Subject: Tracked firefighting robot for burning electric vehicles

Hello,

We equip municipal fire brigades and car park operators. They need a low, radio-controlled tracked robot that drags a hose to a burning electric vehicle and sprays water mist upward, while the crew stays back. It works beside cars and underneath trucks, buses and raised cars. We expect to take 60 a year. Crews will service it themselves with ordinary hand tools. This is a mid-priced product: reliability comes first, but brigade budgets are limited.

It must pass under 300 mm of headroom and through a 550 mm gap, and fit a 900 mm locker. Two people carry it, so please aim for 50 kg. It should clear 30 mm debris, climb and come off 80 mm kerbs, and drive up 30 degree ramps with the hose slack. On level ground it must pull 500 N at the hose, turn on the spot and reach at least 0.9 m/s when lightly loaded.

Our hoses have DN65 plug-in couplings, whose claws lock behind a nose 80 mm across. One person must be able to release them by hand. Supply is 8 bar and we prove everything at 12 bar. We need at least 20 L/min of mist, and a G1 1/2 male outlet at the other end for further spray sections.

A charge must last two hours of driving; our duty records suggest a mean draw of 400 W. Our chargers are for 24 V batteries. The robot must work from -20 to 60 °C, with or without water flowing, and be sealed to IP65. Expect broken glass, stones and dirty water.

Radio control must reach 150 m in the open. The robot must stop within a second if the signal is lost. The crew needs an emergency stop and a battery isolator that they can reach without opening anything.

Regards,
Equipment purchasing

# The design

Positions are in mm: x forward, y left, z up from the ground, with the origin midway between the end wheels.

**1. What the hose, the ramp and the kerb demand**

I allow 54.3 kg, or 533 N.

- One sprocket turn moves the track 23 × 21 = 483 mm, so the pitch radius is 76.9 mm.
- The 500 N pull averages 500 × 0.0769 / 2 = 19 N m per sprocket.
- A 30 degree ramp needs 533 × sin 30° × 0.0769 / 2 = 10 N m.
- Turning on the spot, at a friction of 0.7, needs about 0.7 × 533 × 0.577 / 4 / 0.353 = 152 N per track, or 12 N m.
- For a kerb edge under one roller I take 1500 N, about three times the robot's weight. Coming off the kerb may put about 1900 N on a rear idler. That is an estimate to be tested.

**2. A dry tub under a wet cover**

The hull sits between the tracks. Running the water pipe through the electrical room would need a seal at every riser. Instead, a closed tub holds the electrics, and the pipework stands on its lid under a separate, draining cover. No water connection pierces the lid.

The tub is 620 × 213 × 120 mm. Its lid seats on blind bushes that squeeze a 3 mm sponge gasket to 2 mm. The battery tray hangs 13 mm above the floor between two ribs, so a stone can dent the belly before it reaches the pack.

**3. Turning the motors lengthwise**

An in-line gearmotor across the hull doesn't fit: motor, brake and encoder alone are 157 mm long, and each side has 104 mm. A right-angle 20:1 reducer lets the motor lie lengthwise.

- Available torque is 1.6 × 20 × 0.92 = 29.4 N m rated, with a 55 N m peak set by the drive's current limit. The reducer is rated at 44 N m and 70 N m peak.
- The hose inlet is 53 mm left of centre, so the left track may carry 500 × (0.5 + 53/353) = 325 N, or 25 N m. With some 4 N m of track losses, this uses the whole rating.
- At 55 N m the key bears on the aluminium hub with 6.9 kN over 2 × 27 mm, or 127 MPa.
- A separate shaft in two 6004 bearings keeps track tension off the reducer. At peak torque, with 300 N of pretension in each run, the sprocket load is 1315 N. Acting 30 mm outside the outer bearing, it gives 39 N m, or 50 MPa of bending in the 20 mm journal. The peak torque shears the 16 mm stub at 55,000 / 804 = 68 MPa, before the keyway's notch effect.

**4. Track frames held on both sides**

Each side has three road rollers and two upper rollers. They are unsprung, which is acceptable at walking pace and saves height. Their axles join two 5 mm plates of 5052 aluminium. Under 1500 N an axle sees 750 N × 20 mm = 15 N m. A cantilevered axle would see 67 N m.

The idler slides 21 mm: 15 mm forward to slacken the track for fitting, and 6 mm rearward for stretch. Set screws push it, then clamp screws lock it.

The idler overhangs the rear frame boss by 99 mm, so 1900 N makes 188 N m there. A 4 mm S355 doubler spreads this into the tub wall.

**5. Where steel earns its mass**

The cover and belly are mild steel, because they face fire and stones; an aluminium cover would be lighter but would soften sooner. Tub sides are 2.5 mm S355. By thickness squared times yield, they match 3 mm S235 (2219 against 2115) with less mass. The lid is aluminium, because the servo drives press against it through thermal pads and the running water cools it.

Guards are 3 mm S355 in the cold-forming grade, since their inside bend radius is only 3 mm. At the left rear corner a full flap would stand 19 mm beside the inlet's nose and crowd the hand and coupling, but no guard at all would leave the track bare beside the hand. So the flap of this guard ends at the track's edge, 41 mm from the nose.

**6. Hose in, mist out**

A centred inlet would partly overhang the power button, so it moves left and two 45 degree elbows bring the pipe back to the centre. The hose claws catch behind the 80 mm nose; sliding the sleeve 6 mm lifts them. Saddles carry the pull to the lid screws.

The main is 48.3 × 2 mm stainless pipe. At 12 bar its hoop stress is 1.2 × 44.3 / 4 = 13 MPa. Six brass swirl nozzles with 2.4 mm orifices should pass 4 L/min each, 24 L/min together. Plain holes would throw jets. Each nozzle comes out from above with its strainer.

**7. Power, stopping and leads**

- The 816 Wh battery gives 816 / 400 = 2.04 h.
- The stop button opens both the contactor and brake circuits. The spring brakes hold 2 × 20 = 40 N m at each sprocket, before losses.
- Stop, power and breaker are at the rear, where the crew stands. The breaker is also the isolator.
- One antenna is at the rear and one in the front bevel, because the cover shades either one alone.
- Leads stay inside the tub and the stop button's box, except the front antenna's short lead under the cover. The drives' supply leads are tied to a bridge. Leads that pass the bulkhead do so through slits in a sponge curtain, and none crosses a moving joint.

**8. Making 60 a year**

Moulds and casting tools would not repay themselves at this volume.

- **Sheet parts:** laser cut and folded, with open bends and flat weld edges. Carbon steel is powder coated.
- **Rollers, wheels, housings and couplings:** turned from bar or thick tube; notches, flats and bolt holes are milled or drilled.
- **Handles:** bent from stainless tube.
- **Manifold:** sawn stainless pipe and bought elbows, TIG welded and pressure tested.
- **Bought:** tracks, motors, reducers, drives, battery, bearings, seals, switches and radio parts.

**9. Assembly and service**

1. Weld and coat the tub.
2. Lower in the gearmotors; fit shafts and housings from outside.
3. Build rollers and idlers onto the inner plates and screw these to the tub.
4. Fit sprockets, tracks and outer plates; tension the tracks.
5. Fit controls, battery and electronics shelf, then the lid.
6. Fit the manifold and nozzles, then the cover and guards.

For a track change, the guards and outer plate come off. For the battery, the cover, manifold and lid come off. A reducer also needs the electronics shelf, track, sprocket and bearing housing removed.

**10. Check against the brief**

- **Size:** met, 780 × 480 × 259 mm over guards, screw heads and inlet sleeve, against 900, 550 and 300 mm.
- **Mass:** missed; estimated at 54.3 kg. I keep the steel cover and belly. I ask the buyer whether 27 kg per carrier will do, plus half of what the larger pack, longer tub and heat path add; otherwise the other parts together must lose all that is over 50 kg.
- **Debris clearance:** met, 33.8 mm under the track plates for 30 mm of debris; the belly is at 40 mm.
- **Speed:** met by gearing, 1.07 m/s at 133 rpm, where 0.9 m/s is asked.
- **500 N pull:** missed at a friction of 0.7, which holds 0.7 × 533 = 373 N; still to be tested. The left drive has almost no reserve, and grip needs a friction of 500 / 533 = 0.94, which a wet floor is unlikely to give. At 0.7 it takes 500 / 0.7 = 714 N of weight, so at least 19 kg of ballast must go on at the scene, clear of the nozzles and below 300 mm; a pull test on a wet floor, with the hose off centre as it is, must show how much more. Track losses then grow to some 4 × 714 / 533 = 5.4 N m and the left drive needs 30.4 N m, which is over its rating though under its peak. So the reducers must also change, say to 25:1, which gives 1.6 × 25 × 0.92 = 36.8 N m and still 0.97 m/s at 3000 rpm.
- **Ramp:** torque met, 10 + 4 = 14 N m with track losses, of 29.4 N m; grip of 0.58 to be tested.
- **Turning on the spot:** torque met at a friction of 0.7, likewise 12 + 4 = 16 N m; to be tested on rough ground.
- **Kerb:** to be tested, also with the ballast on, which raises the roller and idler loads by over a third (714 / 533). The axle is 85 mm high, only just above the edge.
- **Carrying:** the handle tube takes 400 N at 97 MPa, under half its yield of about 205 MPa; the cover joint is to be load tested.
- **Mist:** estimated at 24 L/min; flow and drop size to be tested.
- **12 bar proof:** to be tested on every manifold.
- **Hose coupling and outlet:** sizes met, an 80 mm nose and a G1 1/2 male thread; hand release to be tested in gloves, with the left rear guard on.
- **Two hours:** missed with a pack aged to 80%, which gives 0.8 × 2.04 = 1.63 h; to be tested with a new one. The battery's nominal energy gives 2.04 h at 400 W, a reserve of only 2%, which cold or age can use up. It needs a larger pack, sized for both. Ageing to 80% alone takes 800 / 0.8 = 1000 Wh, or a pack some 47 mm longer, and only 30 mm is free between this one and the breaker, so the tub must grow rearward too; both add mass.
- **60 °C:** missed when dry, with an estimated one hour of driving. A full charge with mist on is to be tested, and so is work at -20 °C. The gearmotors and drives need a better heat path out of the tub, yet to be worked out and then tested for two dry hours at 60 °C.
- **24 V charging:** to be tested with the customer's chargers; the lithium pack needs one of about 29 V.
- **Outside stop and isolator:** both are in reach at the rear, and the stop is met. The isolator opens the main supply; the battery's fused control and charging leads stay connected. Before release these need switching too, or the buyer's word that they may stay live.
- **IP65, stones, glass, dirty water, radio range and signal-loss stop:** to be tested.
- **Crew service:** tracks, nozzles and battery come out with keys and spanners; to be tested with a crew.
- **Price:** not costed; the cost at 60 a year must be worked out and put to the buyer first.

The ballast, new reducers, larger pack, longer tub and heat path aren't in the model that follows yet, and I won't release it without them; the mass and the leads that the isolator leaves live wait for the buyer's answer.

design.py (build123d, millimetres) builds the pieces and their assembly, and ends with product, the parts list, where each made piece names the folder of its shop programs. Its other words: bodies: what moves as one, the first standing still; joins: how the copies of a body hold; joints: a tree, each at 0 in the pose drawn; stops: copies that meet at the end of a range; couples: gears, screws, belts and cables; rolls: how it runs on the floor; cables: drawn only; order: each copy with the way it comes from, and how far; show: about six seconds of the product at work; along: threaded on before the wire is fixed; yearly: how many are made in a year; spec: the ratings, loads, sizes and flows of such a product; drives: what moves each axis; tolerances: datums, sizes and fits that matter, by piece. Part 1 of 4:

FILE: design.py
"""Low tracked firefighting robot: it drags a hose and sprays mist from six deck nozzles.

x points forward, y to the left, z up; the hose inlet is at the rear.
"""
import math

from build123d import *


SIDES = {"right": -1, "left": 1}
EDGE = 0.5  # chamfer on turned edges and lead-ins
BREAK = 0.3  # brushed onto the open cut edges of cover and track plates; their blanks leave the laser with none

# Track: an endless belt with one cleat and two lugs at every pitch
PITCH, LINKS, TEETH = 21, 78, 23
TRACK_W, BELT_T = 85, 6
CLEAT_H, CLEAT_BASE, CLEAT_TOP, CLEAT_L, CLEAT_TAPER = 5, 7, 4.5, 83, 4
LUG_H, LUG_BASE, LUG_TOP, LUG_W = 7, 8, 5, 9

# End wheels: two toothed rings on a dished drum
WHEEL_D, WHEEL_W = 148, 79
WHEEL_X = (LINKS - TEETH) * PITCH / 4
AXLE_Z = WHEEL_D / 2 + BELT_T + CLEAT_H
RING_W, DISH_D = 16, 114
DRUM_D, WEB_T = 120, 4
NOTCH_R, NOTCH_H, NOTCH_W, NOTCH_FLANK = 3.5, 8.5, 10.5, 15
SPROCKET_HUB_D, SPROCKET_HUB = 36, (-12, 24)
IDLER_HUB_D, IDLER_HUB_W, IDLER_BORE = 52, 44, 36

# Tub: the dry room
CLEARANCE, TUB_TOP, TUB_REAR, TUB_HALF = 40, 160, -285, 106.5
TUB_FRONT, BOW = 335, 22
FLOOR_T, WALL_T, RIM_T = 2, 2.5, 3  # the side walls carry the track frames and the rim the hose's pull, so both are of S355
ROOM_HALF, FLOOR_Z = TUB_HALF - WALL_T, CLEARANCE + FLOOR_T
HATCH_X, HATCH_HALF = (-216, 318), 88
EAR_W, EAR_TOP = 30, 194
EAR_BUSH_D, EAR_BUSH_L, EAR_FLANGE_D, LID_RELIEF = 12, 8, 16, 18  # the lid passes the ears' bushes in a relief
HORN_R, HORN_ROOT = 12, (35, 25)  # the front ear leans forward; its root runs back along the top and down the front
BULKHEAD_X, BULKHEAD_T, BULKHEAD_WINDOW = 64, 1.5, (84, 122)  # between battery and motors; the leads' window: half width, sill
CURTAIN_T, CURTAIN_HALF, CURTAIN_SLIT = 4, 87.5, 2
CROSSINGS = {"power button": (-79, 128, 3), "stop button": (-79, 137, 4), "charging": (-69, 143, 5), "right minus": (-57, 153, 5), "right plus": (-48, 146, 5), "coil": (-38, 132, 3),
             "supply": (-26, 136, 3), "left plus": (46, 147, 5), "left minus": (56, 152, 5), "antenna": (79, 134, 2.5)}  # y, z and size of each lead at the bulkhead
VENT_D, VENT_AT = 8, (62, 144)
BUMPER_X, BUMPER_Z, BUMPER_T = -320, (62, 132), 3
LID_T, LID_X, LID_HALF = 3, (-232, 333), 102.5
GASKET_T, GASKET_GAP = 3, 2
LINER_T, LINER_X = 3, (-213, 25)
LID_Z = TUB_TOP + GASKET_GAP
LID_ROW, LID_PITCH, LID_EDGE = 96, 78, 7
BUSH_NECK, BUSH_D, BUSH_L, BUSH_THREAD, BUSH_DRILL = 8, 10, 13.5, 8.5, 10.5
LID_STATIONS = [-222 + k * LID_PITCH for k in range(8)]
SADDLE_STATIONS = (LID_STATIONS[1], LID_STATIONS[6])
SADDLE_SCREWS = [(x, s * LID_ROW) for x in SADDLE_STATIONS for s in (-1, 1)]
LID_SCREWS = [(x, s * LID_ROW) for x in LID_STATIONS if x not in SADDLE_STATIONS for s in (-1, 1)]
LID_SCREWS += [(x, s * LID_ROW / 3) for x in (LID_X[0] + LID_EDGE, LID_X[1] - LID_EDGE) for s in (-1, 1)]

# Cover: the wet room over the lid
COVER_T, COVER_HALF, DECK_Z, SKIRT_Z = 2, 110, 240, 150
DECK_T = 1.5  # thinner than the sides, which carry the handles
DECK_X, BEVEL_RUN, BEVEL_DROP = (-168, 305), 70, 28
COVER_X = (DECK_X[0] - BEVEL_RUN, DECK_X[1] + BEVEL_RUN)
BEVEL_ANGLE = math.degrees(math.atan2(BEVEL_DROP, BEVEL_RUN))
CHIN_Z, CHIN_RUN = 168, 13
INLET_NOTCH_W, INLET_NOTCH_X = 91, -163
APRON_R, APRON_TOP, APRON_GAP = 46, 192, 1
OUTLET_NOTCH_W, OUTLET_NOTCH_X = 100, 316
DRAIN_Y, DRAIN_W, DRAIN_Z = -24, 36, 171
DECK_HOLES = [(95, 0, 7), (190, 25, 7), (190, -25, 7), (266, -25, 7), (266, -65, 5)]
SIDE_SLOT, SIDE_WINDOW, OPENING = (51, 217), (125, 176), (10, 14)
COVER_SCREW_X, COVER_SCREW_Z = (-172, 149), 181
FLAP_SCREW, FLAP_HOLE = (358, 191), 11  # under each front flap, through the cover into the tub's front ear
EARS = [*[(x, COVER_SCREW_Z) for x in COVER_SCREW_X], FLAP_SCREW]
HANDLE_D, HANDLE_SPAN, HANDLE_OUT, HANDLE_R, HANDLE_Z = 18, 352, 45, 27, 214
HANDLE_WALL, PLUG_FLANGE, PLUG_L = 2, 2, 16
DOUBLER_T, DOUBLER = 4, [(25, -18, 3), (25, 8, 3), (4, 17, 3)]  # one half of its corners, about the screw

# Track frames: two plates spaced by the roller axles
PLATE_T, INNER_Y, FRAME_GAP = 5, 127, 89
TRACK_Y = INNER_Y + PLATE_T + FRAME_GAP / 2
OUTER_Y = INNER_Y + PLATE_T + FRAME_GAP
PLATE_END = 314
INNER_END = 240
ROAD_D, ROAD_PITCH, UPPER_D, UPPER_X = 80, 152, 66, 110
ROAD_Z = CLEAT_H + BELT_T + ROAD_D / 2
UPPER_Z = AXLE_Z + WHEEL_D / 2 - UPPER_D / 2
ROLLERS = [(k * ROAD_PITCH, ROAD_Z) for k in (-1, 0, 1)] + [(k * UPPER_X, UPPER_Z) for k in (-1, 1)]
PLATE_TOP = [(55, 129, 250), (UPPER_X, 142, 40), (165, 130, 250), (262, 126, 60)]  # corners: x, z, radius
PLATE_BOTTOM = [(45, 42, 200), (107, 42, 200), (ROAD_PITCH, 34, 40), (195, 45, 200), (262, 52, 60)]
PLATE_KEEL, PLATE_END_H = (0, 33, 40), 58
FRAME_SCREWS = [(s * x, z) for x, z in ((190, 88), (76, 62), (58, 111)) for s in (-1, 1)]
ACCESS_D = 16
SMALL_HOLES, SMALL_D = [(s * x, z) for x, z in ((208, 119), (231, 61), (102, 61)) for s in (-1, 1)], 6
TENON_AT, TENON, TENON_WALL, TENON_R, TENON_L = (70, 87), (40, 20), 2, 3, 28.5
BOSS_D, BOSS_L = 18, INNER_Y - TUB_HALF
REAR_BOSS = FRAME_SCREWS[0]
WALL_DOUBLER, WALL_DOUBLER_T, WALL_DOUBLER_R, WALL_DOUBLER_Z = (50, 96), 4, 8, 93  # round the rear boss, of S355; the height is its middle's
ROLLER_W = 58
TREAD_W, WAIST_D, ROLLER_BORE = 9, 37, 29
COLLAR_D, ROLLER_FLOAT = 20, 1
AXLE_THREAD, AXLE_DRILL = 18, 22

# Idler axle: a screw at each end clamps it and an adjuster block to the plate; a set screw in each block pushes on the plate's end
IDLER_COLLAR_D, IDLER_COLLAR_L, AXLE_SPIGOT = 25, 6, (12, 3.5)
TENSION = (-6, 15)  # travel of the idler from where it stands
SLOT_W, FORK_WEB = 8.5, 6  # the clamp screw's slot, and the metal between it and the set screw's tip
BLOCK_T, BLOCK_H, BLOCK_NOSE, BLOCK_REACH, BLOCK_LEG = 4, 18, 10, 34, (8, 14)  # nose and reach count from the axle; the leg's length and width
BLOCK_GROOVE = (10, 2, BLOCK_REACH - 6)  # room for the set screw, which is thicker than the plate: width, depth, length between centres
TENSION_SCREW_L, JAM_NUT_H = 40, 4

# Guards, of S355 because their two screws lie far from the flap
GUARD_SHEET = "S355MC sheet"
GUARD_T, GUARD_Y, GUARD_TOP, GUARD_BOTTOM, FLAP_Y = 3, 232, 210, 36, 112
GUARD_TOP_X, GUARD_BOTTOM_X, GUARD_R = (294, 390), (228, 320), 10
GUARD_X, GUARD_PITCH = 294, 35
TAB_X, TAB_Z = 342, 178  # rear end and lower edge of the front flaps' tab
SPACER_D = 16
GUARDS = [(-1, -1), (1, 1), (1, -1), (-1, 1)]  # rear right, front left, front right, rear left

# Standard parts
BEARING_6002, BEARING_6004 = (15, 32, 9, 20.4), (20, 42, 12, 27)  # bore, outside, width, inner ring
SEAT_6002, SEAT_6004 = BEARING_6002[1] - 0.025, BEARING_6004[1] - 0.035  # in turning aluminium hubs, which grow by 0.017 and 0.022 more than the rings up to 60 C
JOURNAL_6004 = BEARING_6004[0] + 0.01  # k5
DRIVE_SEAT = BEARING_6004[1] + 0.01  # H7: these outer rings stand still, and slide in by hand
SEAL = (20, 35, 7)  # DIN 3760
KEY_W, KEY_L, KEY_SEAT, KEY_SEAT_W, KEY_HUB = 5, 32, 3, 4.97, 2.3  # DIN 6885
SHAFT_GROOVE, BORE_GROOVE = (19, 1.3), (44.5, 1.85)  # DIN 471 20 and DIN 472 42
O_RING, INLET_O_RING = (80, 2), (60, 2.5)
BONDED_SEAL = (6.7, 8, 10, 1)  # M6: lip, steel ring inside and outside, thickness
RIVET_NUT_HOLE, RIVET_NUT_HEAD, RIVET_NUT_L = 11, 1.5, 14.5
CLINCH_HOLE, STUD_L, POST_L = 4.2, 12, 80
METRIC = {3: 0.5, 4: 0.7, 5: 0.8, 6: 1, 8: 1.25}  # coarse pitches
CLEAR = {3: 3.4, 5: 5.5, 6: 6.6, 8: 9}  # clearance holes
G_QUARTER, G_1_HALF, G_2 = (13.16, 1.337), (47.8, 2.309), (59.6, 2.309)  # ISO 228 pipe threads: diameter, pitch

# Drive; lengths along the shaft count outward from the tub's wall
PILOT_D, PILOT_L, FLANGE_D, FLANGE_T, BARREL_D, HOUSING_L = 50, WALL_T + 3, 88, 10, 56, 56.5
BOLT_CIRCLE, SHOULDER_D, O_GROOVE = 70, 31, (79.4, 84.8, 1.5)  # the O-ring lies outside the screws
DRIVE_BEARING_Z, SEAL_Z = (2, 34), 49
STUB_D, SHAFT_COLLAR_D, SHAFT_IN, JOURNAL_IN = 16, 25, -42, -2
HUB_Z = [TRACK_Y - TUB_HALF + z for z in SPROCKET_HUB]
SHAFT_OUT = HUB_Z[1] - 0.5
KEY_Z = (-24, sum(HUB_Z) / 2)
SHAFT_THREAD, SHAFT_DRILL, WASHER_D, WASHER_T = 23, 26, 26, 4
FRAME, REDUCER_L, INPUT_OFFSET, RATIO = 60, 90, 60, 20  # 60 mm servo frame
MOTOR_FLANGE, MOTOR_L, BRAKE_L, ENCODER_L, MOTOR_SHAFT = 7, 97, 35, 25, (14, 30)
CARRIER, BEVEL_D, BEVEL_FACE = (44, 20, 40), 36, 8  # inside the reducer
CLAMP_D, CLAMP_L, CLAMP_AT = 36, (4, 18), (11.5, 5)
MOTOR_X, MOTOR_Y = WHEEL_X - INPUT_OFFSET, ROOM_HALF - INPUT_OFFSET
RAIL_X, RAIL_T, RAIL_L, RAIL_PLAY = (160, 285), 3, 150, 0.4

# Waterway; lengths along the inlet count inward from its mouth
MOUTH_X, INLET_Y, INLET_Z = -311, 53, 212
NOSE_D, MOUTH_D, MOUTH_L, INLET_BORE = 80, 54, 16, 46
NOSE_L, NECK_D, NECK_L = 15, 72, 47  # the claws catch 11 behind the tub, so that the hose end stays clear of it
SKIRT_D, SLEEVE_PLAY = NOSE_D + 0.6, 0.3  # the skirt lifts the claws past the nose wherever the sleeve lies in its play
SLEEVE_RINGS, SLEEVE_L = [(SKIRT_D, 0, 25), (88, 25, 31), (82, 31, 35), (94, 35, 41)], 41
BODY_D, BODY_STEP, BODY_L = (88, 85, 80), 10, 42
BODY_THREAD, BODY_RECESS = 20, (65.6, 2)  # spigot and collar seat on the body, each on an O-ring
COLLAR_RINGS = [(78, 0, 9), (72, 9, 11), (76, 11, 26)]
HOOK_D, HOOK_DEPTH = 5, 5  # holes for a pin spanner, underneath
RELIEF, SOCKET_L, HOSE_GASKET_T, HOSE_GAP = 4.15, 22, 3, 2.4
NIPPLE_D, NIPPLE_BODY, NIPPLE_PILOT, NIPPLE_BORE = 56, 12, 3, 36
FUNNEL_L = (INLET_BORE - NIPPLE_BORE) / 2  # in the collar, the bore narrows at 45 degrees to the nipple's
NIPPLE_THREAD = SOCKET_L - HOSE_GAP
NIPPLE_L = NIPPLE_THREAD + NIPPLE_BODY
BODY_U = NOSE_L + NECK_L
COLLAR_U, COLLAR_L = BODY_U + BODY_L, COLLAR_RINGS[-1][2]
NIPPLE_U = COLLAR_U + COLLAR_L - NIPPLE_THREAD
SPIGOT_HOOK, BODY_HOOK, COLLAR_HOOK = BODY_U - 3.5, BODY_STEP / 2, 18
OUTLET_X = TUB_FRONT + 2  # the outlet's shoulder; its thread lies ahead of lid and deck
PIPE_D, PIPE_WALL, PIPE_Z, PIPE_END = 48.3, 2, 194, OUTLET_X - NIPPLE_BODY  # DN40
ELBOW_R, ELBOW_ANGLE = 57, 45  # two elbows and a short pipe lead from the inlet to the centre line
ELBOW_RUN, ELBOW_RISE = ELBOW_R * math.sin(math.radians(ELBOW_ANGLE)), ELBOW_R * (1 - math.cos(math.radians(ELBOW_ANGLE)))
OFFSET = math.hypot(INLET_Y, INLET_Z - PIPE_Z)
OFFSET_PIPE_L = (OFFSET - 2 * ELBOW_RISE) / math.sin(math.radians(ELBOW_ANGLE))
OFFSET_RUN = 2 * ELBOW_RUN + OFFSET_PIPE_L * math.cos(math.radians(ELBOW_ANGLE))
PIPE_START = MOUTH_X + NIPPLE_U + NIPPLE_L + OFFSET_RUN
CAP_D, CAP_L, CAP_CHAMFER, CAP_FLATS, CAP_HEX_L = 56, 27, 4, 32, 9
SADDLE_T, SADDLE_FOOT, SADDLE_TOP_W, SADDLE_GAP, INLET_HEEL = 4, (-10, 24), 72, 38, -33
NOZZLE_X, NOZZLE_Y = [72 + k * 121 for k in (-1, 0, 1)], 73
NOZZLES = [(x, s * NOZZLE_Y) for s in (-1, 1) for x in NOZZLE_X]
NOZZLE_D, NOZZLE_H, NOZZLE_R, NOZZLE_FLANGE, NOZZLE_FLATS = 21, 17, 3, (27, 3), 19
NOZZLE_WASHER, ORIFICE_D, ORIFICE_CONE = 1.5, 2.4, 5
NOZZLE_SHANK, NOZZLE_RELIEF, CHAMBER_D, SEAT_Z = 13, (11.2, 2.65), 7, 11
INSERT_D, INSERT_L, INSERT_PRESS = 8, 6, 0.04
SWIRL_STARTS, SWIRL_LEAD, SWIRL_W, SWIRL_ROOT = 2, 10, 3, 4
STRAINER_L, STRAINER_IN, STRAINER_WALL, STRAINER_PRESS = 26, 5, 0.4, 0.1
MESH_D, MESH_PITCH, MESH_HOLES = 1.2, 2.6, (7, 8)  # finer than the swirl grooves; rings, and holes in each
BRANCH_D, BRANCH_WALL, BRANCH_HOLE, BRANCH_Y, WELD_PLAY = 16, 2, 16.2, (20.5, 66), 0.2
RISER_D, RISER_HOLE, RISER_L, RISER_BORE, RISER_DRILL, RISER_THREAD = 25, 30, 60, 11.8, 51, 16  # the cover lifts off over the nozzles
RISER_SEAT, RISER_FOOT_D, RISER_H, RISER_ENTRY = 21, 14, DECK_Z - LID_Z - LID_T, 6
RISER_NECK = (19, -33, -4)  # between the branch's seam and the head: diameter, from, to

# Electrics
BATTERY, BATTERY_X = (210, 170, 88), -87  # 7 x 7 upright cells of size 21700 and their board
POWER_PLUG, POWER_AT, PLUG_IN, PLUG_GRIP, POLE_PITCH = (16, 37, 34), (10, 58, 35), 12, 0.06, 16  # upright, ahead of the battery's face
PORT_Y, PORT_Z, PORT_L = {"control": -32, "charging": -68}, 76, 24  # on the battery's face
TRAY_T, TRAY_LIP, TRAY_PLAY, PAD_T, PAD_GAP = 1.5, 16, 1, 4, 3
CRUSH_ROOM, RIB_T, RIB_H = 13, 2, 30  # the tray hangs between two ribs, so far above the floor
PAD, PAD_AT, COOLING_PAD = (26, 40), 85, (36, 150)
TRAY_L, TRAY_Z = BATTERY[0] + 2 * TRAY_PLAY, FLOOR_Z + CRUSH_ROOM
BATTERY_Z = TRAY_Z + TRAY_T + PAD_GAP
STRAP_W, STRAP_T, STRAP_FOOT = 40, 2, 20
STRAP_SPAN = BATTERY[0] + 28
SHELF_T, SHELF_X, SHELF_HALF, SHELF_Z = 3, (92, 300), 87, FLOOR_Z + POST_L
SHELF_TOP = SHELF_Z + SHELF_T
SHELF_POSTS = [(x, s * 80) for x in (100, 248) for s in (-1, 1)] + [(248, 0)]
STRAP_POSTS = [(BATTERY_X + s * STRAP_SPAN / 2, 0) for s in (-1, 1)]
CONTACTOR_AT, FOOT_PITCH, FOOT_T = (42.5, -46), 56, 3
FOOT_STUDS = [(CONTACTOR_AT[0], CONTACTOR_AT[1] + s * FOOT_PITCH / 2) for s in (-1, 1)]
FLOOR_STUDS = SHELF_POSTS + STRAP_POSTS + FOOT_STUDS
SERVO_DRIVE, DRIVE_X, DRIVE_Y, DRIVE_HOLES = (74, 60, 26), 250, 42, (84, 44)
PILLAR_L, THERMAL_PAD_T = 30, 5  # the drives hang base up and press their pads on the lid
DRIVE_Z = SHELF_TOP + PILLAR_L + FOOT_T
DRIVE_SCREWS = [(DRIVE_X + i * DRIVE_HOLES[0] / 2, s * DRIVE_Y + j * DRIVE_HOLES[1] / 2) for s in (-1, 1) for i in (-1, 1) for j in (-1, 1)]
RECEIVER, BLADE_HOLDER, UNIT_X, UNIT_Y, UNIT_HOLES = (40, 18, 18), (30, 14, 16), 160, 76, 50  # left and right of the board
UNIT_SCREWS = [(UNIT_X + i * UNIT_HOLES / 2, s * UNIT_Y) for s in (-1, 1) for i in (-1, 1)]
BRIDGE_X, BRIDGE_W, BRIDGE_T, BRIDGE_HALF, BRIDGE_FOOT, BRIDGE_TOP = 118, 12, 2, 66, 16, 151
BRIDGE_SCREWS = [(BRIDGE_X, s * (BRIDGE_HALF + 10)) for s in (-1, 1)]
CLINCH_NUTS = DRIVE_SCREWS + UNIT_SCREWS + BRIDGE_SCREWS
BOARD, BOARD_R, BOARD_X, BOARD_HOLES, STANDOFF_L = (72, 124, 1.6), 3, 129, (62, 114), 8
BOARD_Z = SHELF_Z + STANDOFF_L
BOARD_SCREWS = [(BOARD_X + i * BOARD_HOLES[0] / 2, j * BOARD_HOLES[1] / 2) for i in (-1, 1) for j in (-1, 1)]
PLUGS = {"supply": (-28, 40), "contactor": (-28, -36), "charge gauge": (28, 31), "power button": (28, -29), "stop button": (28, -43), "receiver": (28, 2),
         "right drive": (28, -15), "left drive": (28, 19), "right brake": (8, -54), "left brake": (8, 54)}  # on the board

# Controls: stop, power, main breaker and one antenna are at the rear, where the crew stands; the front has what charging needs, and the second antenna
STOP_AT, STOP_HEAD, STOP_RISE, STOP_TRAVEL, STOP_DEPTH = (-304, -67, 152), (30, 14), 27, 4, 34
STOP_BOX_W, STOP_BOX_T, STOP_BOX_Z, STOP_EAR_Z, STOP_WINDOW = 62, 2, 96, 170, (40, 44)  # the window's sill is flush with the box's bottom, so that the lead meets no edge
STOP_LID, STOP_LID_T, STOP_OPENING, STOP_PITCH = (32, 57), 3, (22, 28), 45
STOP_FLANGE_Z = STOP_AT[2] - STOP_LID_T - GASKET_GAP - RIM_T
STOP_SCREWS = [(STOP_AT[0], STOP_AT[1] + s * STOP_PITCH / 2) for s in (-1, 1)]
BREAKER_AT, BREAKER, BREAKER_BUSH, BREAKER_STUDS = (0, 138), (19, 64, 47), (12.7, 10), (10, 14, 50)  # y, z on the rear wall; case; bush; terminals: size, length, pitch
TOGGLE, TOGGLE_THROW = (5, 14), 28
REAR_PANEL = {"Power button": (-264, -50), "Antenna socket": (-269, -84)}  # x, y on the tub's top; the antenna stands a quarter wave from the cover
FRONT_PANEL = {"Charge gauge": (0, 133), "Charging socket": (-73, 133), "Antenna feedthrough": (73, 133)}  # y, z on the front wall
FRONT_ANTENNA_AT = (346, 79)  # x, y on the cover's front bevel
PANEL = {"Stop button": (16, 20, 5, 9.5), "Power button": (19, 22, 3, 32), "Antenna socket": (12, 30, 3, 14), "Front antenna": (20, 44, 3, 16), "Antenna feedthrough": (12, 16, 10, 14),
         "Charge gauge": (22, 27, 4, 22), "Charging socket": (20, 26, 14, 20)}  # thread, head, its height, depth
PANEL_PLAY, PANEL_NUT_H, KEY_FLAT, STOP_NUT, ANTENNA_D, ANTENNA_L = 0.3, 4, 0.8, 18, 28, 11

UP = (Align.CENTER, Align.CENTER, Align.MIN)
DOWN = (Align.CENTER, Align.CENTER, Align.MAX)


# ---------------------------------------------------------------- sketches and features


def outline(corners):
    """A sketch through corners (u, v) or (u, v, radius)."""
    with BuildSketch() as sketch:
        Polygon(*[c[:2] for c in corners], align=None)
        for u, v, *radius in corners:
            if radius:
                fillet(sketch.vertices().sort_by_distance((u, v, 0))[0], radius[0])
    return sketch.sketch


def folded(points, t):
    """The section of a sheet that lies to the left of a line of points, bent at an inner radius of t."""
    ways = [(Vector(b) - Vector(a)).normalized() for a, b in zip(points, points[1:])]
    face, back = [], []
    for point, before, after in zip(points, ways[:1] + ways, ways + ways[-1:]):
        far = Vector(point) + Vector(0, 0, 1).cross(before + after) * (t / (1 + before.dot(after)))
        turn = before.cross(after).Z
        radii = [(), ()] if abs(turn) < 1e-9 else [(2 * t,), (t,)] if turn > 0 else [(t,), (2 * t,)]
        face.append((*point, *radii[0]))
        back.append((far.X, far.Y, *radii[1]))
    return outline(face + back[::-1])


def barrel(d, z0, z1, mode=Mode.ADD):
    """A cylinder on the z axis, from z0 to z1."""
    with Locations((0, 0, min(z0, z1))):
        Cylinder(d / 2, abs(z1 - z0), align=UP, mode=mode)


def bore(d, z0, z1):
    barrel(d, z0, z1, Mode.SUBTRACT)


def drill(d, depth):
    """A blind hole along -z that ends in the point of a 118 degree drill."""
    bore(d, -depth, 0)
    with Locations((0, 0, -depth)):
        Cone(0, d / 2, d / 2 / math.tan(math.radians(59)), align=DOWN, mode=Mode.SUBTRACT)


def tap(d, core, thread, depth):
    """A blind tapped hole along -z."""
    drill(core, depth)
    bore(d, -thread, 0)


def rims(builder, *circles):
    """The round edges at the given (diameter, z)."""
    return [e for e in builder.edges().filter_by(GeomType.CIRCLE) if any(abs(2 * e.radius - d) < 1e-3 and abs(e.arc_center.Z - z) < 1e-3 for d, z in circles)]


def break_edges(builder, size, seats=()):
    """Breaks the cut edges on both faces of an upright plate, but for the screws' seats at the given (x, z)."""
    wires = [w for f in builder.faces().filter_by(Axis.Y) for w in f.wires()]
    middles = [w.bounding_box().center() for w in wires]
    if size:
        chamfer([e for w, m in zip(wires, middles) if all(math.dist((m.X, m.Z), seat) > 1 for seat in seats) for e in w.edges()], size)


def keyed(d, play=0):
    """A round section with a flat on +x, which keeps a switch from turning in its hole."""
    with BuildSketch() as sketch:
        Circle((d + play) / 2)
        with Locations(((d + play) / 2 - KEY_FLAT, 0)):
            Rectangle(d, d, align=(Align.MIN, Align.CENTER), mode=Mode.SUBTRACT)
    return sketch.sketch


def facing_down(z):
    return Location((0, 0, z), (180, 0, 0))


def bolt_circle():
    return PolarLocations(BOLT_CIRCLE / 2, 4, 45)


# ---------------------------------------------------------------- tub


def tub_section():
    return [(TUB_REAR, CLEARANCE), (TUB_FRONT - BOW, CLEARANCE), (TUB_FRONT, CLEARANCE + BOW)]


def make_tub_floor():
    """Rear wall, floor, bow and front wall in one strip."""
    top = TUB_TOP - RIM_T
    with BuildPart() as floor:
        extrude(Plane.XZ * folded([(TUB_REAR, top), *tub_section(), (TUB_FRONT, top)], FLOOR_T), ROOM_HALF, both=True)
        with BuildSketch(Plane.YZ.offset(TUB_REAR)):
            with Locations(VENT_AT):
                Circle(VENT_D / 2)
            with Locations((STOP_AT[1], (STOP_FLANGE_Z + STOP_BOX_Z) / 2)):
                RectangleRounded(*STOP_WINDOW, 4)
            with Locations(BREAKER_AT):
                add(keyed(BREAKER_BUSH[0], PANEL_PLAY), rotation=90)
        extrude(amount=FLOOR_T, mode=Mode.SUBTRACT)
        with BuildSketch(Plane.YZ.offset(TUB_FRONT)):
            for name, place in FRONT_PANEL.items():
                with Locations(place):
                    Circle((PANEL[name][0] + PANEL_PLAY) / 2)
        extrude(amount=-FLOOR_T, mode=Mode.SUBTRACT)
    return floor.part


def make_tub_side():
    ears = []
    for x in COVER_SCREW_X[::-1]:
        ears += [(x + EAR_W / 2, TUB_TOP, 2), (x + EAR_W / 2, EAR_TOP, 8), (x - EAR_W / 2, EAR_TOP, 8), (x - EAR_W / 2, TUB_TOP, 2)]
    (x, z), r, (back, down) = FLAP_SCREW, HORN_R, HORN_ROOT
    horn = [(TUB_FRONT, TUB_TOP - down, 8), (x + r, z - r, 8), (x + r, z + r, 8), (x - r, z + r, 8), (TUB_FRONT - back, TUB_TOP, 8)]
    with BuildPart() as side:
        with BuildSketch(Plane.XZ):
            add(outline([*[(*c, 2 * FLOOR_T) for c in tub_section()], *horn, *ears, (TUB_REAR, TUB_TOP)]))
            with Locations(*EARS):
                Circle((EAR_BUSH_D + WELD_PLAY) / 2, mode=Mode.SUBTRACT)
            with Locations((WHEEL_X, AXLE_Z)):
                Circle((PILOT_D + 0.4) / 2, mode=Mode.SUBTRACT)
                with bolt_circle():
                    Circle(CLEAR[6] / 2, mode=Mode.SUBTRACT)
        extrude(amount=WALL_T / 2, both=True)
    return side.part


def make_ear_bush():
    """A short nut, welded into an ear; its flange fills the gap to the cover."""
    flange = COVER_HALF - COVER_T - TUB_HALF
    with BuildPart() as bush:
        barrel(EAR_FLANGE_D, 0, flange)
        barrel(EAR_BUSH_D, flange - EAR_BUSH_L, 0)
        chamfer(rims(bush, (EAR_BUSH_D, flange - EAR_BUSH_L)), EDGE)
        bore(8, flange - EAR_BUSH_L, flange)  # M8
    return bush.part


def make_bulkhead():
    """Parts the battery's room from the motors', and ties floor, walls and top together."""
    (half, sill), top = BULKHEAD_WINDOW, TUB_TOP - RIM_T
    side = [(ROOM_HALF, FLOOR_Z), (ROOM_HALF, top), (half, top), (half, sill, 3)]
    with BuildPart() as bulkhead:
        extrude(Plane.YZ * outline(side + [(-y, *rest) for y, *rest in side[::-1]]), BULKHEAD_T, dir=(1, 0, 0))
    return bulkhead.part


def make_bulkhead_curtain():
    """Silicone sponge on the motors' side of the bulkhead, up to the lid; each lead is pushed down a slit into its hole."""
    with BuildPart() as curtain:
        with BuildSketch(Plane.YZ):
            with Locations((0, (FLOOR_Z + CURTAIN_T + LID_Z) / 2)):
                Rectangle(2 * CURTAIN_HALF, LID_Z - FLOOR_Z - CURTAIN_T)
            for y, z, d in CROSSINGS.values():
                with Locations((y, z)):
                    Circle((d + 1) / 2, mode=Mode.SUBTRACT)
                    Rectangle(CURTAIN_SLIT, LID_Z, align=(Align.CENTER, Align.MIN), mode=Mode.SUBTRACT)
        extrude(amount=CURTAIN_T)
    return curtain.part


def hatch():
    """The opening in the tub's top."""
    (x0, x1), half = HATCH_X, HATCH_HALF
    return outline([(x0, -half, 5), (x1, -half, 5), (x1, half, 5), (x0, half, 5)])


def make_tub_top():
    with BuildPart() as top:
        with BuildSketch():
            with Locations(((TUB_REAR + TUB_FRONT) / 2, 0)):
                Rectangle(TUB_FRONT - TUB_REAR, 2 * ROOM_HALF)
            add(hatch(), mode=Mode.SUBTRACT)
            with Locations(*LID_SCREWS, *SADDLE_SCREWS):
                Circle((BUSH_NECK + WELD_PLAY) / 2, mode=Mode.SUBTRACT)
            for name, place in REAR_PANEL.items():
                with Locations(place):
                    Circle((PANEL[name][0] + PANEL_PLAY) / 2, mode=Mode.SUBTRACT)
        extrude(amount=RIM_T)
    return top.part


def make_lid_bush():
    """A blind nut, welded tight under the tub's top; the lid seats on its neck, which sets the gasket's squeeze."""
    shoulder = -GASKET_GAP - RIM_T
    with BuildPart() as bush:
        barrel(BUSH_NECK, shoulder, 0)
        barrel(BUSH_D, -BUSH_L, shoulder)
        chamfer(rims(bush, (BUSH_NECK, 0)), 0.3)
        tap(5, 4.2, BUSH_THREAD, BUSH_DRILL)
    return bush.part


def make_bumper():
    reach = BUMPER_X - TUB_REAR
    with BuildPart() as bumper:
        extrude(folded([(0, TUB_HALF), (reach, TUB_HALF), (reach, -TUB_HALF), (0, -TUB_HALF)], BUMPER_T), BUMPER_Z[1] - BUMPER_Z[0], dir=(0, 0, 1))
    return bumper.part


STOP_BOX_X = BUMPER_X + BUMPER_T


def make_stop_box():
    """Back and bottom of the stop button's box, between the rear wall and the bumper."""
    with BuildPart() as box:
        extrude(Plane.XZ * folded([(STOP_BOX_X, STOP_FLANGE_Z), (STOP_BOX_X, STOP_BOX_Z), (TUB_REAR, STOP_BOX_Z)], STOP_BOX_T), STOP_BOX_W / 2, both=True)
    return box.part


def stop_holes():
    return GridLocations(0, STOP_PITCH, 1, 2)


def make_stop_flange():
    """The box's top, with a seat for the gasket; the origin lies under the button."""
    with BuildPart() as flange:
        with BuildSketch():
            with Locations(((BUMPER_X + TUB_REAR) / 2 - STOP_AT[0], 0)):
                Rectangle(TUB_REAR - BUMPER_X, STOP_BOX_W)
            RectangleRounded(*STOP_OPENING, 2, mode=Mode.SUBTRACT)
            with stop_holes():
                Circle((BUSH_NECK + WELD_PLAY) / 2, mode=Mode.SUBTRACT)
        extrude(amount=RIM_T)
    return flange.part


def make_stop_gasket():
    """Closed-cell silicone sponge, at its free thickness."""
    with BuildPart() as gasket:
        with BuildSketch():
            RectangleRounded(*STOP_LID, 4)
            RectangleRounded(*STOP_OPENING, 2, mode=Mode.SUBTRACT)
            with stop_holes():
                Circle((BUSH_NECK + 0.4) / 2, mode=Mode.SUBTRACT)
        extrude(amount=GASKET_T / 2, both=True)
    return gasket.part


def make_stop_lid():
    """The button is keyed, tightened and wired in it on the bench."""
    with BuildPart() as lid:
        with BuildSketch():
            RectangleRounded(*STOP_LID, 4)
            add(keyed(PANEL["Stop button"][0], PANEL_PLAY), mode=Mode.SUBTRACT)
            with stop_holes():
                Circle(CLEAR[5] / 2, mode=Mode.SUBTRACT)
        extrude(amount=-STOP_LID_T)
    return lid.part


def make_stop_cheek():
    """Closes the box, and rises beside the head against knocks; it stays below the head when that is pressed."""
    with BuildPart() as cheek:
        with BuildSketch(Plane.XZ):
            add(outline([(STOP_BOX_X, STOP_BOX_Z, 2 * STOP_BOX_T), (TUB_REAR, STOP_BOX_Z), (TUB_REAR, STOP_EAR_Z, 8), (STOP_BOX_X, STOP_EAR_Z, 8)]))
        extrude(amount=STOP_BOX_T / 2, both=True)
    return cheek.part


def make_motor_rail():
    """A rib across the floor; the gearmotors lie on two of them until the bearing housings' spigots lift and centre them."""
    top = AXLE_Z - FRAME / 2 - RAIL_PLAY - FLOOR_Z
    with BuildPart() as rail:
        with BuildSketch(Plane.YZ):
            add(outline([(-RAIL_L / 2, 0), (RAIL_L / 2, 0), (RAIL_L / 2, top, 3), (-RAIL_L / 2, top, 3)]))
        extrude(amount=RAIL_T / 2, both=True)
    return rail.part


def make_inlet_apron():
    """Rounds the cover's notch under the inlet; it is welded to the tub so that the cover lifts off"""
    half = INLET_NOTCH_W / 2 - APRON_GAP
    with BuildPart() as apron:
        with BuildSketch(Plane.YZ):
            add(outline([(-half, TUB_TOP), (half, TUB_TOP), (half, APRON_TOP), (-half, APRON_TOP)]))
            with Locations((0, INLET_Z)):
                Circle(APRON_R, mode=Mode.SUBTRACT)
        extrude(amount=COVER_T)
    return apron.part


def make_frame_boss():
    with BuildPart() as boss:
        barrel(BOSS_D, 0, BOSS_L)
        bore(8, 0, BOSS_L)  # M8; the tub's wall closes it
        chamfer(rims(boss, (BOSS_D, BOSS_L)), EDGE)
    return boss.part


def make_wall_doubler():
    """Welded all round to the tub's wall; it takes the overhanging idler's blows from the rear boss, which is welded into it, to floor and top."""
    with BuildPart() as doubler:
        with BuildSketch(Plane.XZ):
            RectangleRounded(*WALL_DOUBLER, WALL_DOUBLER_R)
            with Locations((0, REAR_BOSS[1] - WALL_DOUBLER_Z)):
                Circle((BOSS_D + WELD_PLAY) / 2, mode=Mode.SUBTRACT)
        extrude(amount=WALL_DOUBLER_T / 2, both=True)
    return doubler.part


def make_locating_lug():
    """Box tube that enters a window of the inner plate and carries it while its screws go in."""
    with BuildPart() as lug:
        with BuildSketch():
            RectangleRounded(*TENON, TENON_R)
            RectangleRounded(*[s - 2 * TENON_WALL for s in TENON], TENON_R - TENON_WALL, mode=Mode.SUBTRACT)
        extrude(amount=TENON_L)
    return lug.part


def lid_sketch(hole_d):
    with BuildSketch() as sketch:
        with Locations((sum(LID_X) / 2, 0)):
            RectangleRounded(LID_X[1] - LID_X[0], 2 * LID_HALF, 6)
        with Locations(*LID_SCREWS, *SADDLE_SCREWS):
            Circle(hole_d / 2, mode=Mode.SUBTRACT)
        with Locations(*[(x, s * (COVER_HALF - COVER_T)) for x in COVER_SCREW_X for s in (-1, 1)]):
            RectangleRounded(LID_RELIEF, 2 * (EAR_BUSH_L + 1), 2, mode=Mode.SUBTRACT)
    return sketch.sketch


def make_lid():
    with BuildPart() as lid:
        extrude(lid_sketch(CLEAR[5]), LID_T)
    return lid.part


def make_lid_gasket():
    """Closed-cell silicone sponge, at its free thickness."""
    with BuildPart() as gasket:
        extrude(lid_sketch(BUSH_NECK + 0.4), GASKET_T / 2, both=True)
        extrude(hatch(), GASKET_T, both=True, mode=Mode.SUBTRACT)
    return gasket.part


def make_heat_liner():
    """Glass fibre felt over the battery only; ahead of it the lid is bare, and gives the drives' heat to the water that runs over it."""
    with BuildPart() as liner:
        with BuildSketch():
            with Locations((sum(LINER_X) / 2, 0)):
                RectangleRounded(LINER_X[1] - LINER_X[0], BATTERY[1], 5)
        extrude(amount=-LINER_T)
    return liner.part


# ---------------------------------------------------------------- cover, handles, guards


def cover_section():
    knee = DECK_Z - BEVEL_DROP
    return [(COVER_X[1], knee), (DECK_X[1], DECK_Z), (DECK_X[0], DECK_Z), (COVER_X[0], knee)]


def on_bevel(x, y):
    """A place on the front bevel, z square to it."""
    return Location((x, y, DECK_Z - (x - DECK_X[1]) * BEVEL_DROP / BEVEL_RUN), (0, BEVEL_ANGLE, 0))


def make_cover_deck(edge=BREAK):
    """Deck, bevels and end faces in one strip, notched for the inlet and the outlet."""
    with BuildPart() as deck:
        extrude(Plane.XZ * folded([(COVER_X[1], CHIN_Z), *cover_section(), (COVER_X[0], TUB_TOP + 1)], DECK_T), COVER_HALF - COVER_T, both=True)
        with BuildSketch(Plane.XY.offset(DECK_Z)):
            with Locations((INLET_NOTCH_X - BEVEL_RUN, INLET_Y)):
                RectangleRounded(2 * BEVEL_RUN, INLET_NOTCH_W, 3)
            with Locations((COVER_X[0], INLET_Y)):
                Rectangle(BEVEL_RUN, INLET_NOTCH_W)
            with Locations(*NOZZLES):
                Circle(RISER_HOLE / 2)
            for x, y, d in DECK_HOLES:
                with Locations((x, y)):
                    Circle(d / 2)
        extrude(amount=SKIRT_Z - DECK_Z, mode=Mode.SUBTRACT)
        with Locations(on_bevel(*FRONT_ANTENNA_AT)):
            bore(PANEL["Front antenna"][0] + PANEL_PLAY, -2 * DECK_T, DECK_T)
        with Locations(on_bevel(OUTLET_NOTCH_X, 0)):
            Box(2 * BEVEL_RUN, OUTLET_NOTCH_W, 4 * BEVEL_RUN, align=(Align.MIN, Align.CENTER, Align.CENTER), mode=Mode.SUBTRACT)
        with BuildSketch(Plane.YZ.offset(COVER_X[0])):
            with Locations((DRAIN_Y, TUB_TOP)):
                RectangleRounded(DRAIN_W, 2 * (DRAIN_Z - TUB_TOP), 2)
        extrude(amount=DECK_T, mode=Mode.SUBTRACT)
        if edge:
            skin = [f for f in deck.faces() if f.area > DECK_T * f.outer_wire().length / 2 and f.geom_type == GeomType.PLANE and abs(f.normal_at().Y) < 0.5]
            bends = [f for f in deck.faces().filter_by(GeomType.CYLINDER) if abs(f.axis_of_rotation.direction.Y) > 0.5]
            rim = [e for f in skin + bends for e in f.edges()]
            chamfer([e for e in rim if rim.count(e) == 1 and abs(e.center().Y) < COVER_HALF - COVER_T - edge], edge)  # the long sides are welded
    return deck.part


def make_cover_side(edge=BREAK):
    bends = [(*c, 2 * DECK_T) for c in cover_section()]
    screws = [*[(x, COVER_SCREW_Z) for x in COVER_SCREW_X], *[(s * HANDLE_SPAN / 2, HANDLE_Z) for s in (-1, 1)]]
    with BuildPart() as side:
        with BuildSketch(Plane.XZ):
            add(outline([(COVER_X[0], SKIRT_Z, 2), (COVER_X[1] - CHIN_RUN, SKIRT_Z, 4), (COVER_X[1], CHIN_Z), *bends]))
            with Locations(*screws):
                Circle(CLEAR[8] / 2, mode=Mode.SUBTRACT)
            with Locations(FLAP_SCREW):
                Circle(FLAP_HOLE / 2, mode=Mode.SUBTRACT)
            with Locations(SIDE_SLOT):
                SlotOverall(*OPENING[::-1], rotation=90, mode=Mode.SUBTRACT)
            with Locations(SIDE_WINDOW):
                RectangleRounded(*OPENING, 1, mode=Mode.SUBTRACT)
        extrude(amount=COVER_T / 2, both=True)
        break_edges(side, edge, [*screws, FLAP_SCREW])
    return side.part


def make_handle_doubler():
    """Spreads the moment of a handle's foot inside the cover's thin side."""
    with BuildPart() as doubler:
        with BuildSketch(Plane.XZ):
            add(outline(DOUBLER + [(-x, z, r) for x, z, r in DOUBLER[::-1]]))
            Circle(CLEAR[8] / 2, mode=Mode.SUBTRACT)
        extrude(amount=DOUBLER_T / 2, both=True)
    return doubler.part


def make_handle():
    half, out = HANDLE_SPAN / 2, HANDLE_OUT - PLUG_FLANGE
    with BuildPart() as handle:
        with BuildLine():
            FilletPolyline((-half, 0, 0), (-half, 0, out), (half, 0, out), (half, 0, 0), radius=HANDLE_R)
        with BuildSketch():
            with Locations((-half, 0)):
                Circle(HANDLE_D / 2)
                Circle(HANDLE_D / 2 - HANDLE_WALL, mode=Mode.SUBTRACT)
        sweep()
    return handle.part


def make_handle_plug():
    d = HANDLE_D - 2 * HANDLE_WALL - WELD_PLAY
    with BuildPart() as plug:
        barrel(HANDLE_D, 0, PLUG_FLANGE)
        barrel(d, PLUG_FLANGE, PLUG_L)
        bore(8, 0, PLUG_L)  # M8
        chamfer(rims(plug, (d, PLUG_L)), EDGE)
    return plug.part


def make_guard(flap_y=FLAP_Y):
    """A slanted cheek with a flap over the track; the origin lies between its screws, on the inner face."""
    (x0, x1), (b0, b1) = [[x - GUARD_X for x in pair] for pair in (GUARD_TOP_X, GUARD_BOTTOM_X)]
    top, bottom = GUARD_TOP - AXLE_Z, GUARD_BOTTOM - AXLE_Z
    root = top - 3 * GUARD_T
    with BuildPart() as guard:
        extrude(Plane.YZ.offset(x0) * folded([(GUARD_T, root), (GUARD_T, top), (flap_y - GUARD_Y, top)], GUARD_T), x1 - x0, dir=(1, 0, 0))
        fillet(guard.edges().filter_by(Axis.Z).group_by(Axis.Y)[0], GUARD_R / 2)
        with BuildSketch(Plane.XZ):
            add(outline([(b0, bottom, GUARD_R), (b1, bottom, GUARD_R), (x1, root), (x0, root)]))
            with GridLocations(0, GUARD_PITCH, 1, 2):
                Circle(CLEAR[8] / 2, mode=Mode.SUBTRACT)
        extrude(amount=-GUARD_T)
    return guard.part

def make_front_guard():
    """The guard with a tab at the flap's inner edge, which is screwed to the hull; so it also steadies the outer plate's front end."""
    x0, x1, inside, top = TAB_X - GUARD_X, GUARD_TOP_X[1] - GUARD_X, COVER_HALF - GUARD_Y, GUARD_TOP - AXLE_Z
    root, bottom = top - 3 * GUARD_T, TAB_Z - AXLE_Z
    with BuildPart() as guard:
        add(make_guard())
        with BuildSketch():
            with Locations((x0 - GUARD_T, inside - GUARD_R)):
                Rectangle(x1, GUARD_R + 3 * GUARD_T, align=(Align.MIN, Align.MIN))  # room for the bend, and its relief
        extrude(amount=top, mode=Mode.SUBTRACT)
        extrude(Plane.YZ.offset(x0) * folded([(inside + 3 * GUARD_T, top), (inside, top), (inside, root)], GUARD_T), x1 - x0, dir=(1, 0, 0))
        with BuildSketch(Plane.XZ.offset(-inside)):
            add(outline([(x0, bottom, GUARD_R), (x1, bottom, GUARD_R), (x1, root), (x0, root)]))
            with Locations((FLAP_SCREW[0] - GUARD_X, FLAP_SCREW[1] - AXLE_Z)):
                Circle(FLAP_HOLE / 2, mode=Mode.SUBTRACT)
        extrude(amount=-GUARD_T)
    return guard.part


def make_mirrored_guard():
    with BuildPart() as guard:
        add(make_front_guard())
        mirror(about=Plane.XZ, mode=Mode.REPLACE)
    return guard.part


def make_hose_guard():
    """The guard beside the inlet; its flap ends at the track's edge, which leaves room for the hand and the hose's coupling."""
    with BuildPart() as guard:
        add(make_guard(TRACK_Y - TRACK_W / 2))
        mirror(about=Plane.YZ, mode=Mode.REPLACE)
    return guard.part


SPACER_L = GUARD_Y - OUTER_Y - PLATE_T - RIVET_NUT_HEAD


def make_guard_spacer():
    with BuildPart() as spacer:
        barrel(SPACER_D, 0, SPACER_L)
        bore(CLEAR[8], 0, SPACER_L)
        chamfer(rims(spacer, (SPACER_D, SPACER_L)), EDGE)
    return spacer.part


# ---------------------------------------------------------------- running gear

SLOT_X = (-WHEEL_X + TENSION[0] - 8 / 2, -WHEEL_X + TENSION[1] + 8 / 2)  # its ends stop the M8 clamp screw
TIP_X = SLOT_X[0] - FORK_WEB  # the face that the set screw pushes on
LEG_X = -WHEEL_X - BLOCK_REACH - BLOCK_LEG[0]  # the face that its jam nut seats on
AXLE_SEATS = [*ROLLERS, (sum(SLOT_X) / 2, AXLE_Z)]
GUARD_SCREWS = [(end * GUARD_X, AXLE_Z + s * GUARD_PITCH / 2) for end in (-1, 1) for s in (-1, 1)]


def plate_sketch(front):
    """The wavy plate up to x = front, with the roller holes, the idler's slot, and seats for the adjuster's leg and screw."""
    top, bottom = [[(-x, z, r) for x, z, r in row[::-1]] + middle + [c for c in row if c[0] < front] for row, middle in ((PLATE_TOP, []), (PLATE_BOTTOM, [PLATE_KEEL]))]
    rear_h, front_h = PLATE_END_H / 2, PLATE_END_H / 2 if front == PLATE_END else PLATE_END_H / 2 + 8
    leg_room = -WHEEL_X + TENSION[1] - BLOCK_REACH + 0.5
    with BuildSketch() as sketch:
        add(outline([(-PLATE_END, AXLE_Z - rear_h, 8), *bottom, (front, AXLE_Z - front_h, 8), (front, AXLE_Z + front_h, 8), *top[::-1], (-PLATE_END, AXLE_Z + rear_h, 8)]))
        with Locations((-PLATE_END, AXLE_Z)):
            RectangleRounded(2 * (leg_room + PLATE_END), BLOCK_H + 2, 1, mode=Mode.SUBTRACT)
            Rectangle(2 * (TIP_X + PLATE_END), SLOT_W, mode=Mode.SUBTRACT)
        with Locations((sum(SLOT_X) / 2, AXLE_Z)):
            SlotOverall(SLOT_X[1] - SLOT_X[0], SLOT_W, mode=Mode.SUBTRACT)
        with Locations(*ROLLERS):
            Circle(SLOT_W / 2, mode=Mode.SUBTRACT)
    return sketch.sketch


def make_outer_plate(edge=BREAK):
    with BuildPart() as plate:
        with BuildSketch(Plane.XZ):
            add(plate_sketch(PLATE_END))
            for places, d in ((FRAME_SCREWS, ACCESS_D), (SMALL_HOLES, SMALL_D), (GUARD_SCREWS, RIVET_NUT_HOLE)):
                with Locations(*places):
                    Circle(d / 2, mode=Mode.SUBTRACT)
        extrude(amount=PLATE_T / 2, both=True)
        break_edges(plate, edge, AXLE_SEATS + GUARD_SCREWS)
    return plate.part


def make_inner_plate(edge=BREAK):
    with BuildPart() as plate:
        with BuildSketch(Plane.XZ):
            add(plate_sketch(INNER_END))
            with Locations(*FRAME_SCREWS):
                Circle(CLEAR[8] / 2, mode=Mode.SUBTRACT)
            with Locations(TENON_AT):
                RectangleRounded(*[s + 1.6 for s in TENON], TENON_R, mode=Mode.SUBTRACT)
        extrude(amount=PLATE_T / 2, both=True)
        break_edges(plate, edge, AXLE_SEATS + FRAME_SCREWS)
    return plate.part


def roller(d):
    """A spool with two treads that runs between the rows of lugs; its two 6002 bearings are pressed and bonded against shoulders."""
    half, seat = ROLLER_W / 2, SEAT_6002
    with BuildPart() as spool:
        barrel(d, -half, half)
        with BuildSketch(Plane.XZ):
            with Locations((WAIST_D / 2, 0)):
                Rectangle(d, ROLLER_W - 2 * TREAD_W, align=(Align.MIN, Align.CENTER))
        revolve(axis=Axis.Z, mode=Mode.SUBTRACT)
        bore(ROLLER_BORE, -half, half)
        for s in (-1, 1):
            bore(seat, s * half, s * (half - BEARING_6002[2]))
        chamfer(rims(spool, (d, half), (d, -half)), 1)
        chamfer(rims(spool, (seat, half), (seat, -half)), EDGE)
    return spool.part


def make_road_roller():
    return roller(ROAD_D)


def make_upper_roller():
    return roller(UPPER_D)


def make_roller_axle():
    half, d = FRAME_GAP / 2, BEARING_6002[0]
    with BuildPart() as axle:
        barrel(COLLAR_D, -half, -ROLLER_W / 2)
        barrel(d, -ROLLER_W / 2, half)
        chamfer(rims(axle, (COLLAR_D, -half), (d, half)), EDGE)
        with Locations((0, 0, half), facing_down(-half)):
            tap(8, 6.8, AXLE_THREAD, AXLE_DRILL)
    return axle.part


ROLLER_SLEEVE_L = (FRAME_GAP - ROLLER_W) / 2 - ROLLER_FLOAT


def make_roller_sleeve():
    d = BEARING_6002[0] + 0.2
    with BuildPart() as sleeve:
        barrel(COLLAR_D, -ROLLER_SLEEVE_L, 0)
        bore(d, -ROLLER_SLEEVE_L, 0)
        chamfer(rims(sleeve, (d, -ROLLER_SLEEVE_L)), 0.3)
    return sleeve.part


def notch_corners():
    """One notch of an end wheel, on +x: a round root and two flanks that run out past the rim."""
    flank = math.radians(NOTCH_FLANK)
    centre, far = WHEEL_D / 2 - NOTCH_H + NOTCH_R, WHEEL_D / 2 + 2
    root = (centre - NOTCH_R * math.sin(flank), NOTCH_R * math.cos(flank))
    return root, (far, root[1] + (far - root[0]) * math.tan(flank))


def toothed_wheel(hub_d, hub):
    """Drum, web and hub of an end wheel; the notches end in walls that guide the lugs."""
    half = WHEEL_W / 2
    (rx, ry), (mx, my) = notch_corners()
    with BuildPart() as wheel:
        barrel(WHEEL_D, -half, half)
        chamfer(rims(wheel, (WHEEL_D, half), (WHEEL_D, -half)), EDGE)
        with BuildSketch(Plane.XZ):
            with Locations((DRUM_D / 2, 0)):
                Rectangle(WHEEL_D, WHEEL_W - 2 * RING_W, align=(Align.MIN, Align.CENTER))
        revolve(axis=Axis.Z, mode=Mode.SUBTRACT)
        for s in (-1, 1):
            bore(DISH_D, s * WEB_T / 2, s * half)
        barrel(hub_d, *hub)
        with BuildSketch() as notch:
            with BuildLine():
                Polyline((rx, ry), (mx, my), (mx, -my), (rx, -ry))
                ThreePointArc((rx, -ry), (WHEEL_D / 2 - NOTCH_H, 0), (rx, ry))
            make_face()
        cutter = extrude(amount=NOTCH_W, mode=Mode.PRIVATE)
        with Locations((0, 0, -half), (0, 0, half - NOTCH_W)):
            with PolarLocations(0, TEETH):
                add(cutter, mode=Mode.SUBTRACT)
    return wheel.part


def make_sprocket():
    with BuildPart() as sprocket:
        add(toothed_wheel(SPROCKET_HUB_D, SPROCKET_HUB))
        bore(STUB_D, *SPROCKET_HUB)
        chamfer(rims(sprocket, (STUB_D, SPROCKET_HUB[0])), EDGE)
        Box(STUB_D / 2 + KEY_HUB, KEY_W, WHEEL_W, align=(Align.MIN, Align.CENTER, Align.CENTER), mode=Mode.SUBTRACT)  # DIN 6885 keyway
    return sprocket.part


def make_idler():
    half, seat, width = IDLER_HUB_W / 2, SEAT_6004, BEARING_6004[2]
    with BuildPart() as idler:
        add(toothed_wheel(IDLER_HUB_D, (-half, half)))
        bore(IDLER_BORE, -half, half)
        for s in (-1, 1):
            bore(seat, s * half, s * (half - width))  # 6004 bearing
        chamfer(rims(idler, (seat, half), (seat, -half)), EDGE)
    return idler.part


AXLE_SHOULDER = FRAME_GAP / 2 - BLOCK_T
AXLE_END = AXLE_SHOULDER + AXLE_SPIGOT[1]
BLOCK_HOLE = AXLE_SPIGOT[0] + 0.2


def make_idler_axle():
    hub, d, spigot = IDLER_HUB_W / 2, BEARING_6004[0], AXLE_SPIGOT[0]
    with BuildPart() as axle:
        barrel(spigot, -AXLE_END, AXLE_END)
        barrel(d, -AXLE_SHOULDER, AXLE_SHOULDER)
        barrel(IDLER_COLLAR_D, -hub - IDLER_COLLAR_L, -hub)
        bore(d, hub, hub + SHAFT_GROOVE[1])
        barrel(SHAFT_GROOVE[0], hub, hub + SHAFT_GROOVE[1])  # DIN 471 groove
        chamfer(rims(axle, (d, AXLE_SHOULDER), (d, -AXLE_SHOULDER), (spigot, AXLE_END), (spigot, -AXLE_END)), EDGE)
        with Locations((0, 0, AXLE_END), facing_down(-AXLE_END)):
            tap(8, 6.8, AXLE_THREAD, AXLE_DRILL)
    return axle.part


def make_adjuster_block():
    """Lies between the axle's shoulder and the plate, on z = 0; its leg reaches round the plate's end and carries the set screw."""
    rear, (leg_l, leg_w), (width, depth, length) = -BLOCK_REACH - BLOCK_LEG[0], BLOCK_LEG, BLOCK_GROOVE
    with BuildPart() as block:
        with Locations((rear, 0, -BLOCK_T)):
            Box(BLOCK_NOSE - rear, BLOCK_H, BLOCK_T, align=(Align.MIN, Align.CENTER, Align.MIN))
            Box(leg_l, BLOCK_H, leg_w, align=(Align.MIN, Align.CENTER, Align.MIN))
        bore(BLOCK_HOLE, -BLOCK_T, 0)
        with BuildSketch():
            with Locations((-length / 2, 0)):
                SlotCenterToCenter(length, width)
        extrude(amount=-depth, mode=Mode.SUBTRACT)
        with Locations(Location((rear, 0, PLATE_T / 2), (0, 90, 0))):
            bore(8, 0, -rear - length)  # M8
    return block.part


def make_bearing_housing():
    seat, floor = DRIVE_SEAT, DRIVE_BEARING_Z[1] + BEARING_6004[2]
    pilot = PILOT_D - 0.04  # in the reducer's 50 H7 recess
    with BuildPart() as housing:
        barrel(pilot, -PILOT_L, 0)
        barrel(FLANGE_D, 0, FLANGE_T)
        barrel(BARREL_D, FLANGE_T, HOUSING_L)
        bore(SHOULDER_D, -PILOT_L, HOUSING_L)
        bore(seat, -PILOT_L, floor)  # two 6004 bearings
        bore(BORE_GROOVE[0], DRIVE_BEARING_Z[0] - BORE_GROOVE[1], DRIVE_BEARING_Z[0])  # DIN 472 groove
        bore(SEAL[1], SEAL_Z, HOUSING_L)  # shaft seal
        chamfer(rims(housing, (pilot, -PILOT_L), (seat, -PILOT_L), (FLANGE_D, 0), (FLANGE_D, FLANGE_T), (BARREL_D, HOUSING_L), (SEAL[1], HOUSING_L)), EDGE)
        with BuildSketch():
            Circle(O_GROOVE[1] / 2)
            Circle(O_GROOVE[0] / 2, mode=Mode.SUBTRACT)
        extrude(amount=O_GROOVE[2], mode=Mode.SUBTRACT)
        with bolt_circle():
            bore(CLEAR[6], 0, FLANGE_T)
    return housing.part


def make_drive_shaft():
    journal, stub = JOURNAL_6004, STUB_D - 0.02
    with BuildPart() as shaft:
        barrel(stub, SHAFT_IN, SHAFT_OUT)
        barrel(journal, JOURNAL_IN, HUB_Z[0])
        barrel(SHAFT_COLLAR_D, DRIVE_BEARING_Z[0] + BEARING_6004[2], DRIVE_BEARING_Z[1])
        chamfer(rims(shaft, (stub, SHAFT_IN), (stub, SHAFT_OUT), (journal, JOURNAL_IN), (journal, HUB_Z[0])), EDGE)
        with BuildSketch(Plane.YZ.offset(STUB_D / 2 - KEY_SEAT)):
            with Locations(*[(0, z) for z in KEY_Z]):
                SlotOverall(KEY_L, KEY_SEAT_W, rotation=90)  # DIN 6885 keyways, P9
        extrude(amount=KEY_W, mode=Mode.SUBTRACT)
        with Locations((0, 0, SHAFT_OUT)):
            tap(6, 5, SHAFT_THREAD, SHAFT_DRILL)
    return shaft.part


def make_hub_washer():
    with BuildPart() as washer:
        barrel(WASHER_D, 0, WASHER_T)
        bore(CLEAR[6], 0, WASHER_T)
        chamfer(rims(washer, (WASHER_D, WASHER_T)), EDGE)
    return washer.part


# ---------------------------------------------------------------- waterway


def male_thread(thread, tip, shoulder):
    """A pipe thread from its tip to a relief at the shoulder."""
    d, pitch = thread
    way = math.copysign(1, shoulder - tip)
    barrel(relief_d(thread), tip, shoulder)
    revolve(Plane.XZ * outline([(0, tip), (d / 2 - 0.65 * pitch, tip), (d / 2, tip + way * 0.65 * pitch), (d / 2, shoulder - way * RELIEF), (0, shoulder - way * RELIEF)]), Axis.Z)


def relief_d(thread):
    return round(thread[0] - 1.5 * thread[1], 1)


def thread_socket(mouth, floor):
    """G1 1/2 female thread, with a relief that keeps the gasket on its flat seat."""
    bore(G_1_HALF[0], mouth, floor)
    bore(G_1_HALF[0] + 0.7, floor, floor + math.copysign(RELIEF, mouth - floor))


def hook_hole(d, z):
    """For a pin spanner, on the +x side of the diameter d."""
    with Locations(Location((d / 2, 0, z), (0, 90, 0))):
        drill(HOOK_D, HOOK_DEPTH)
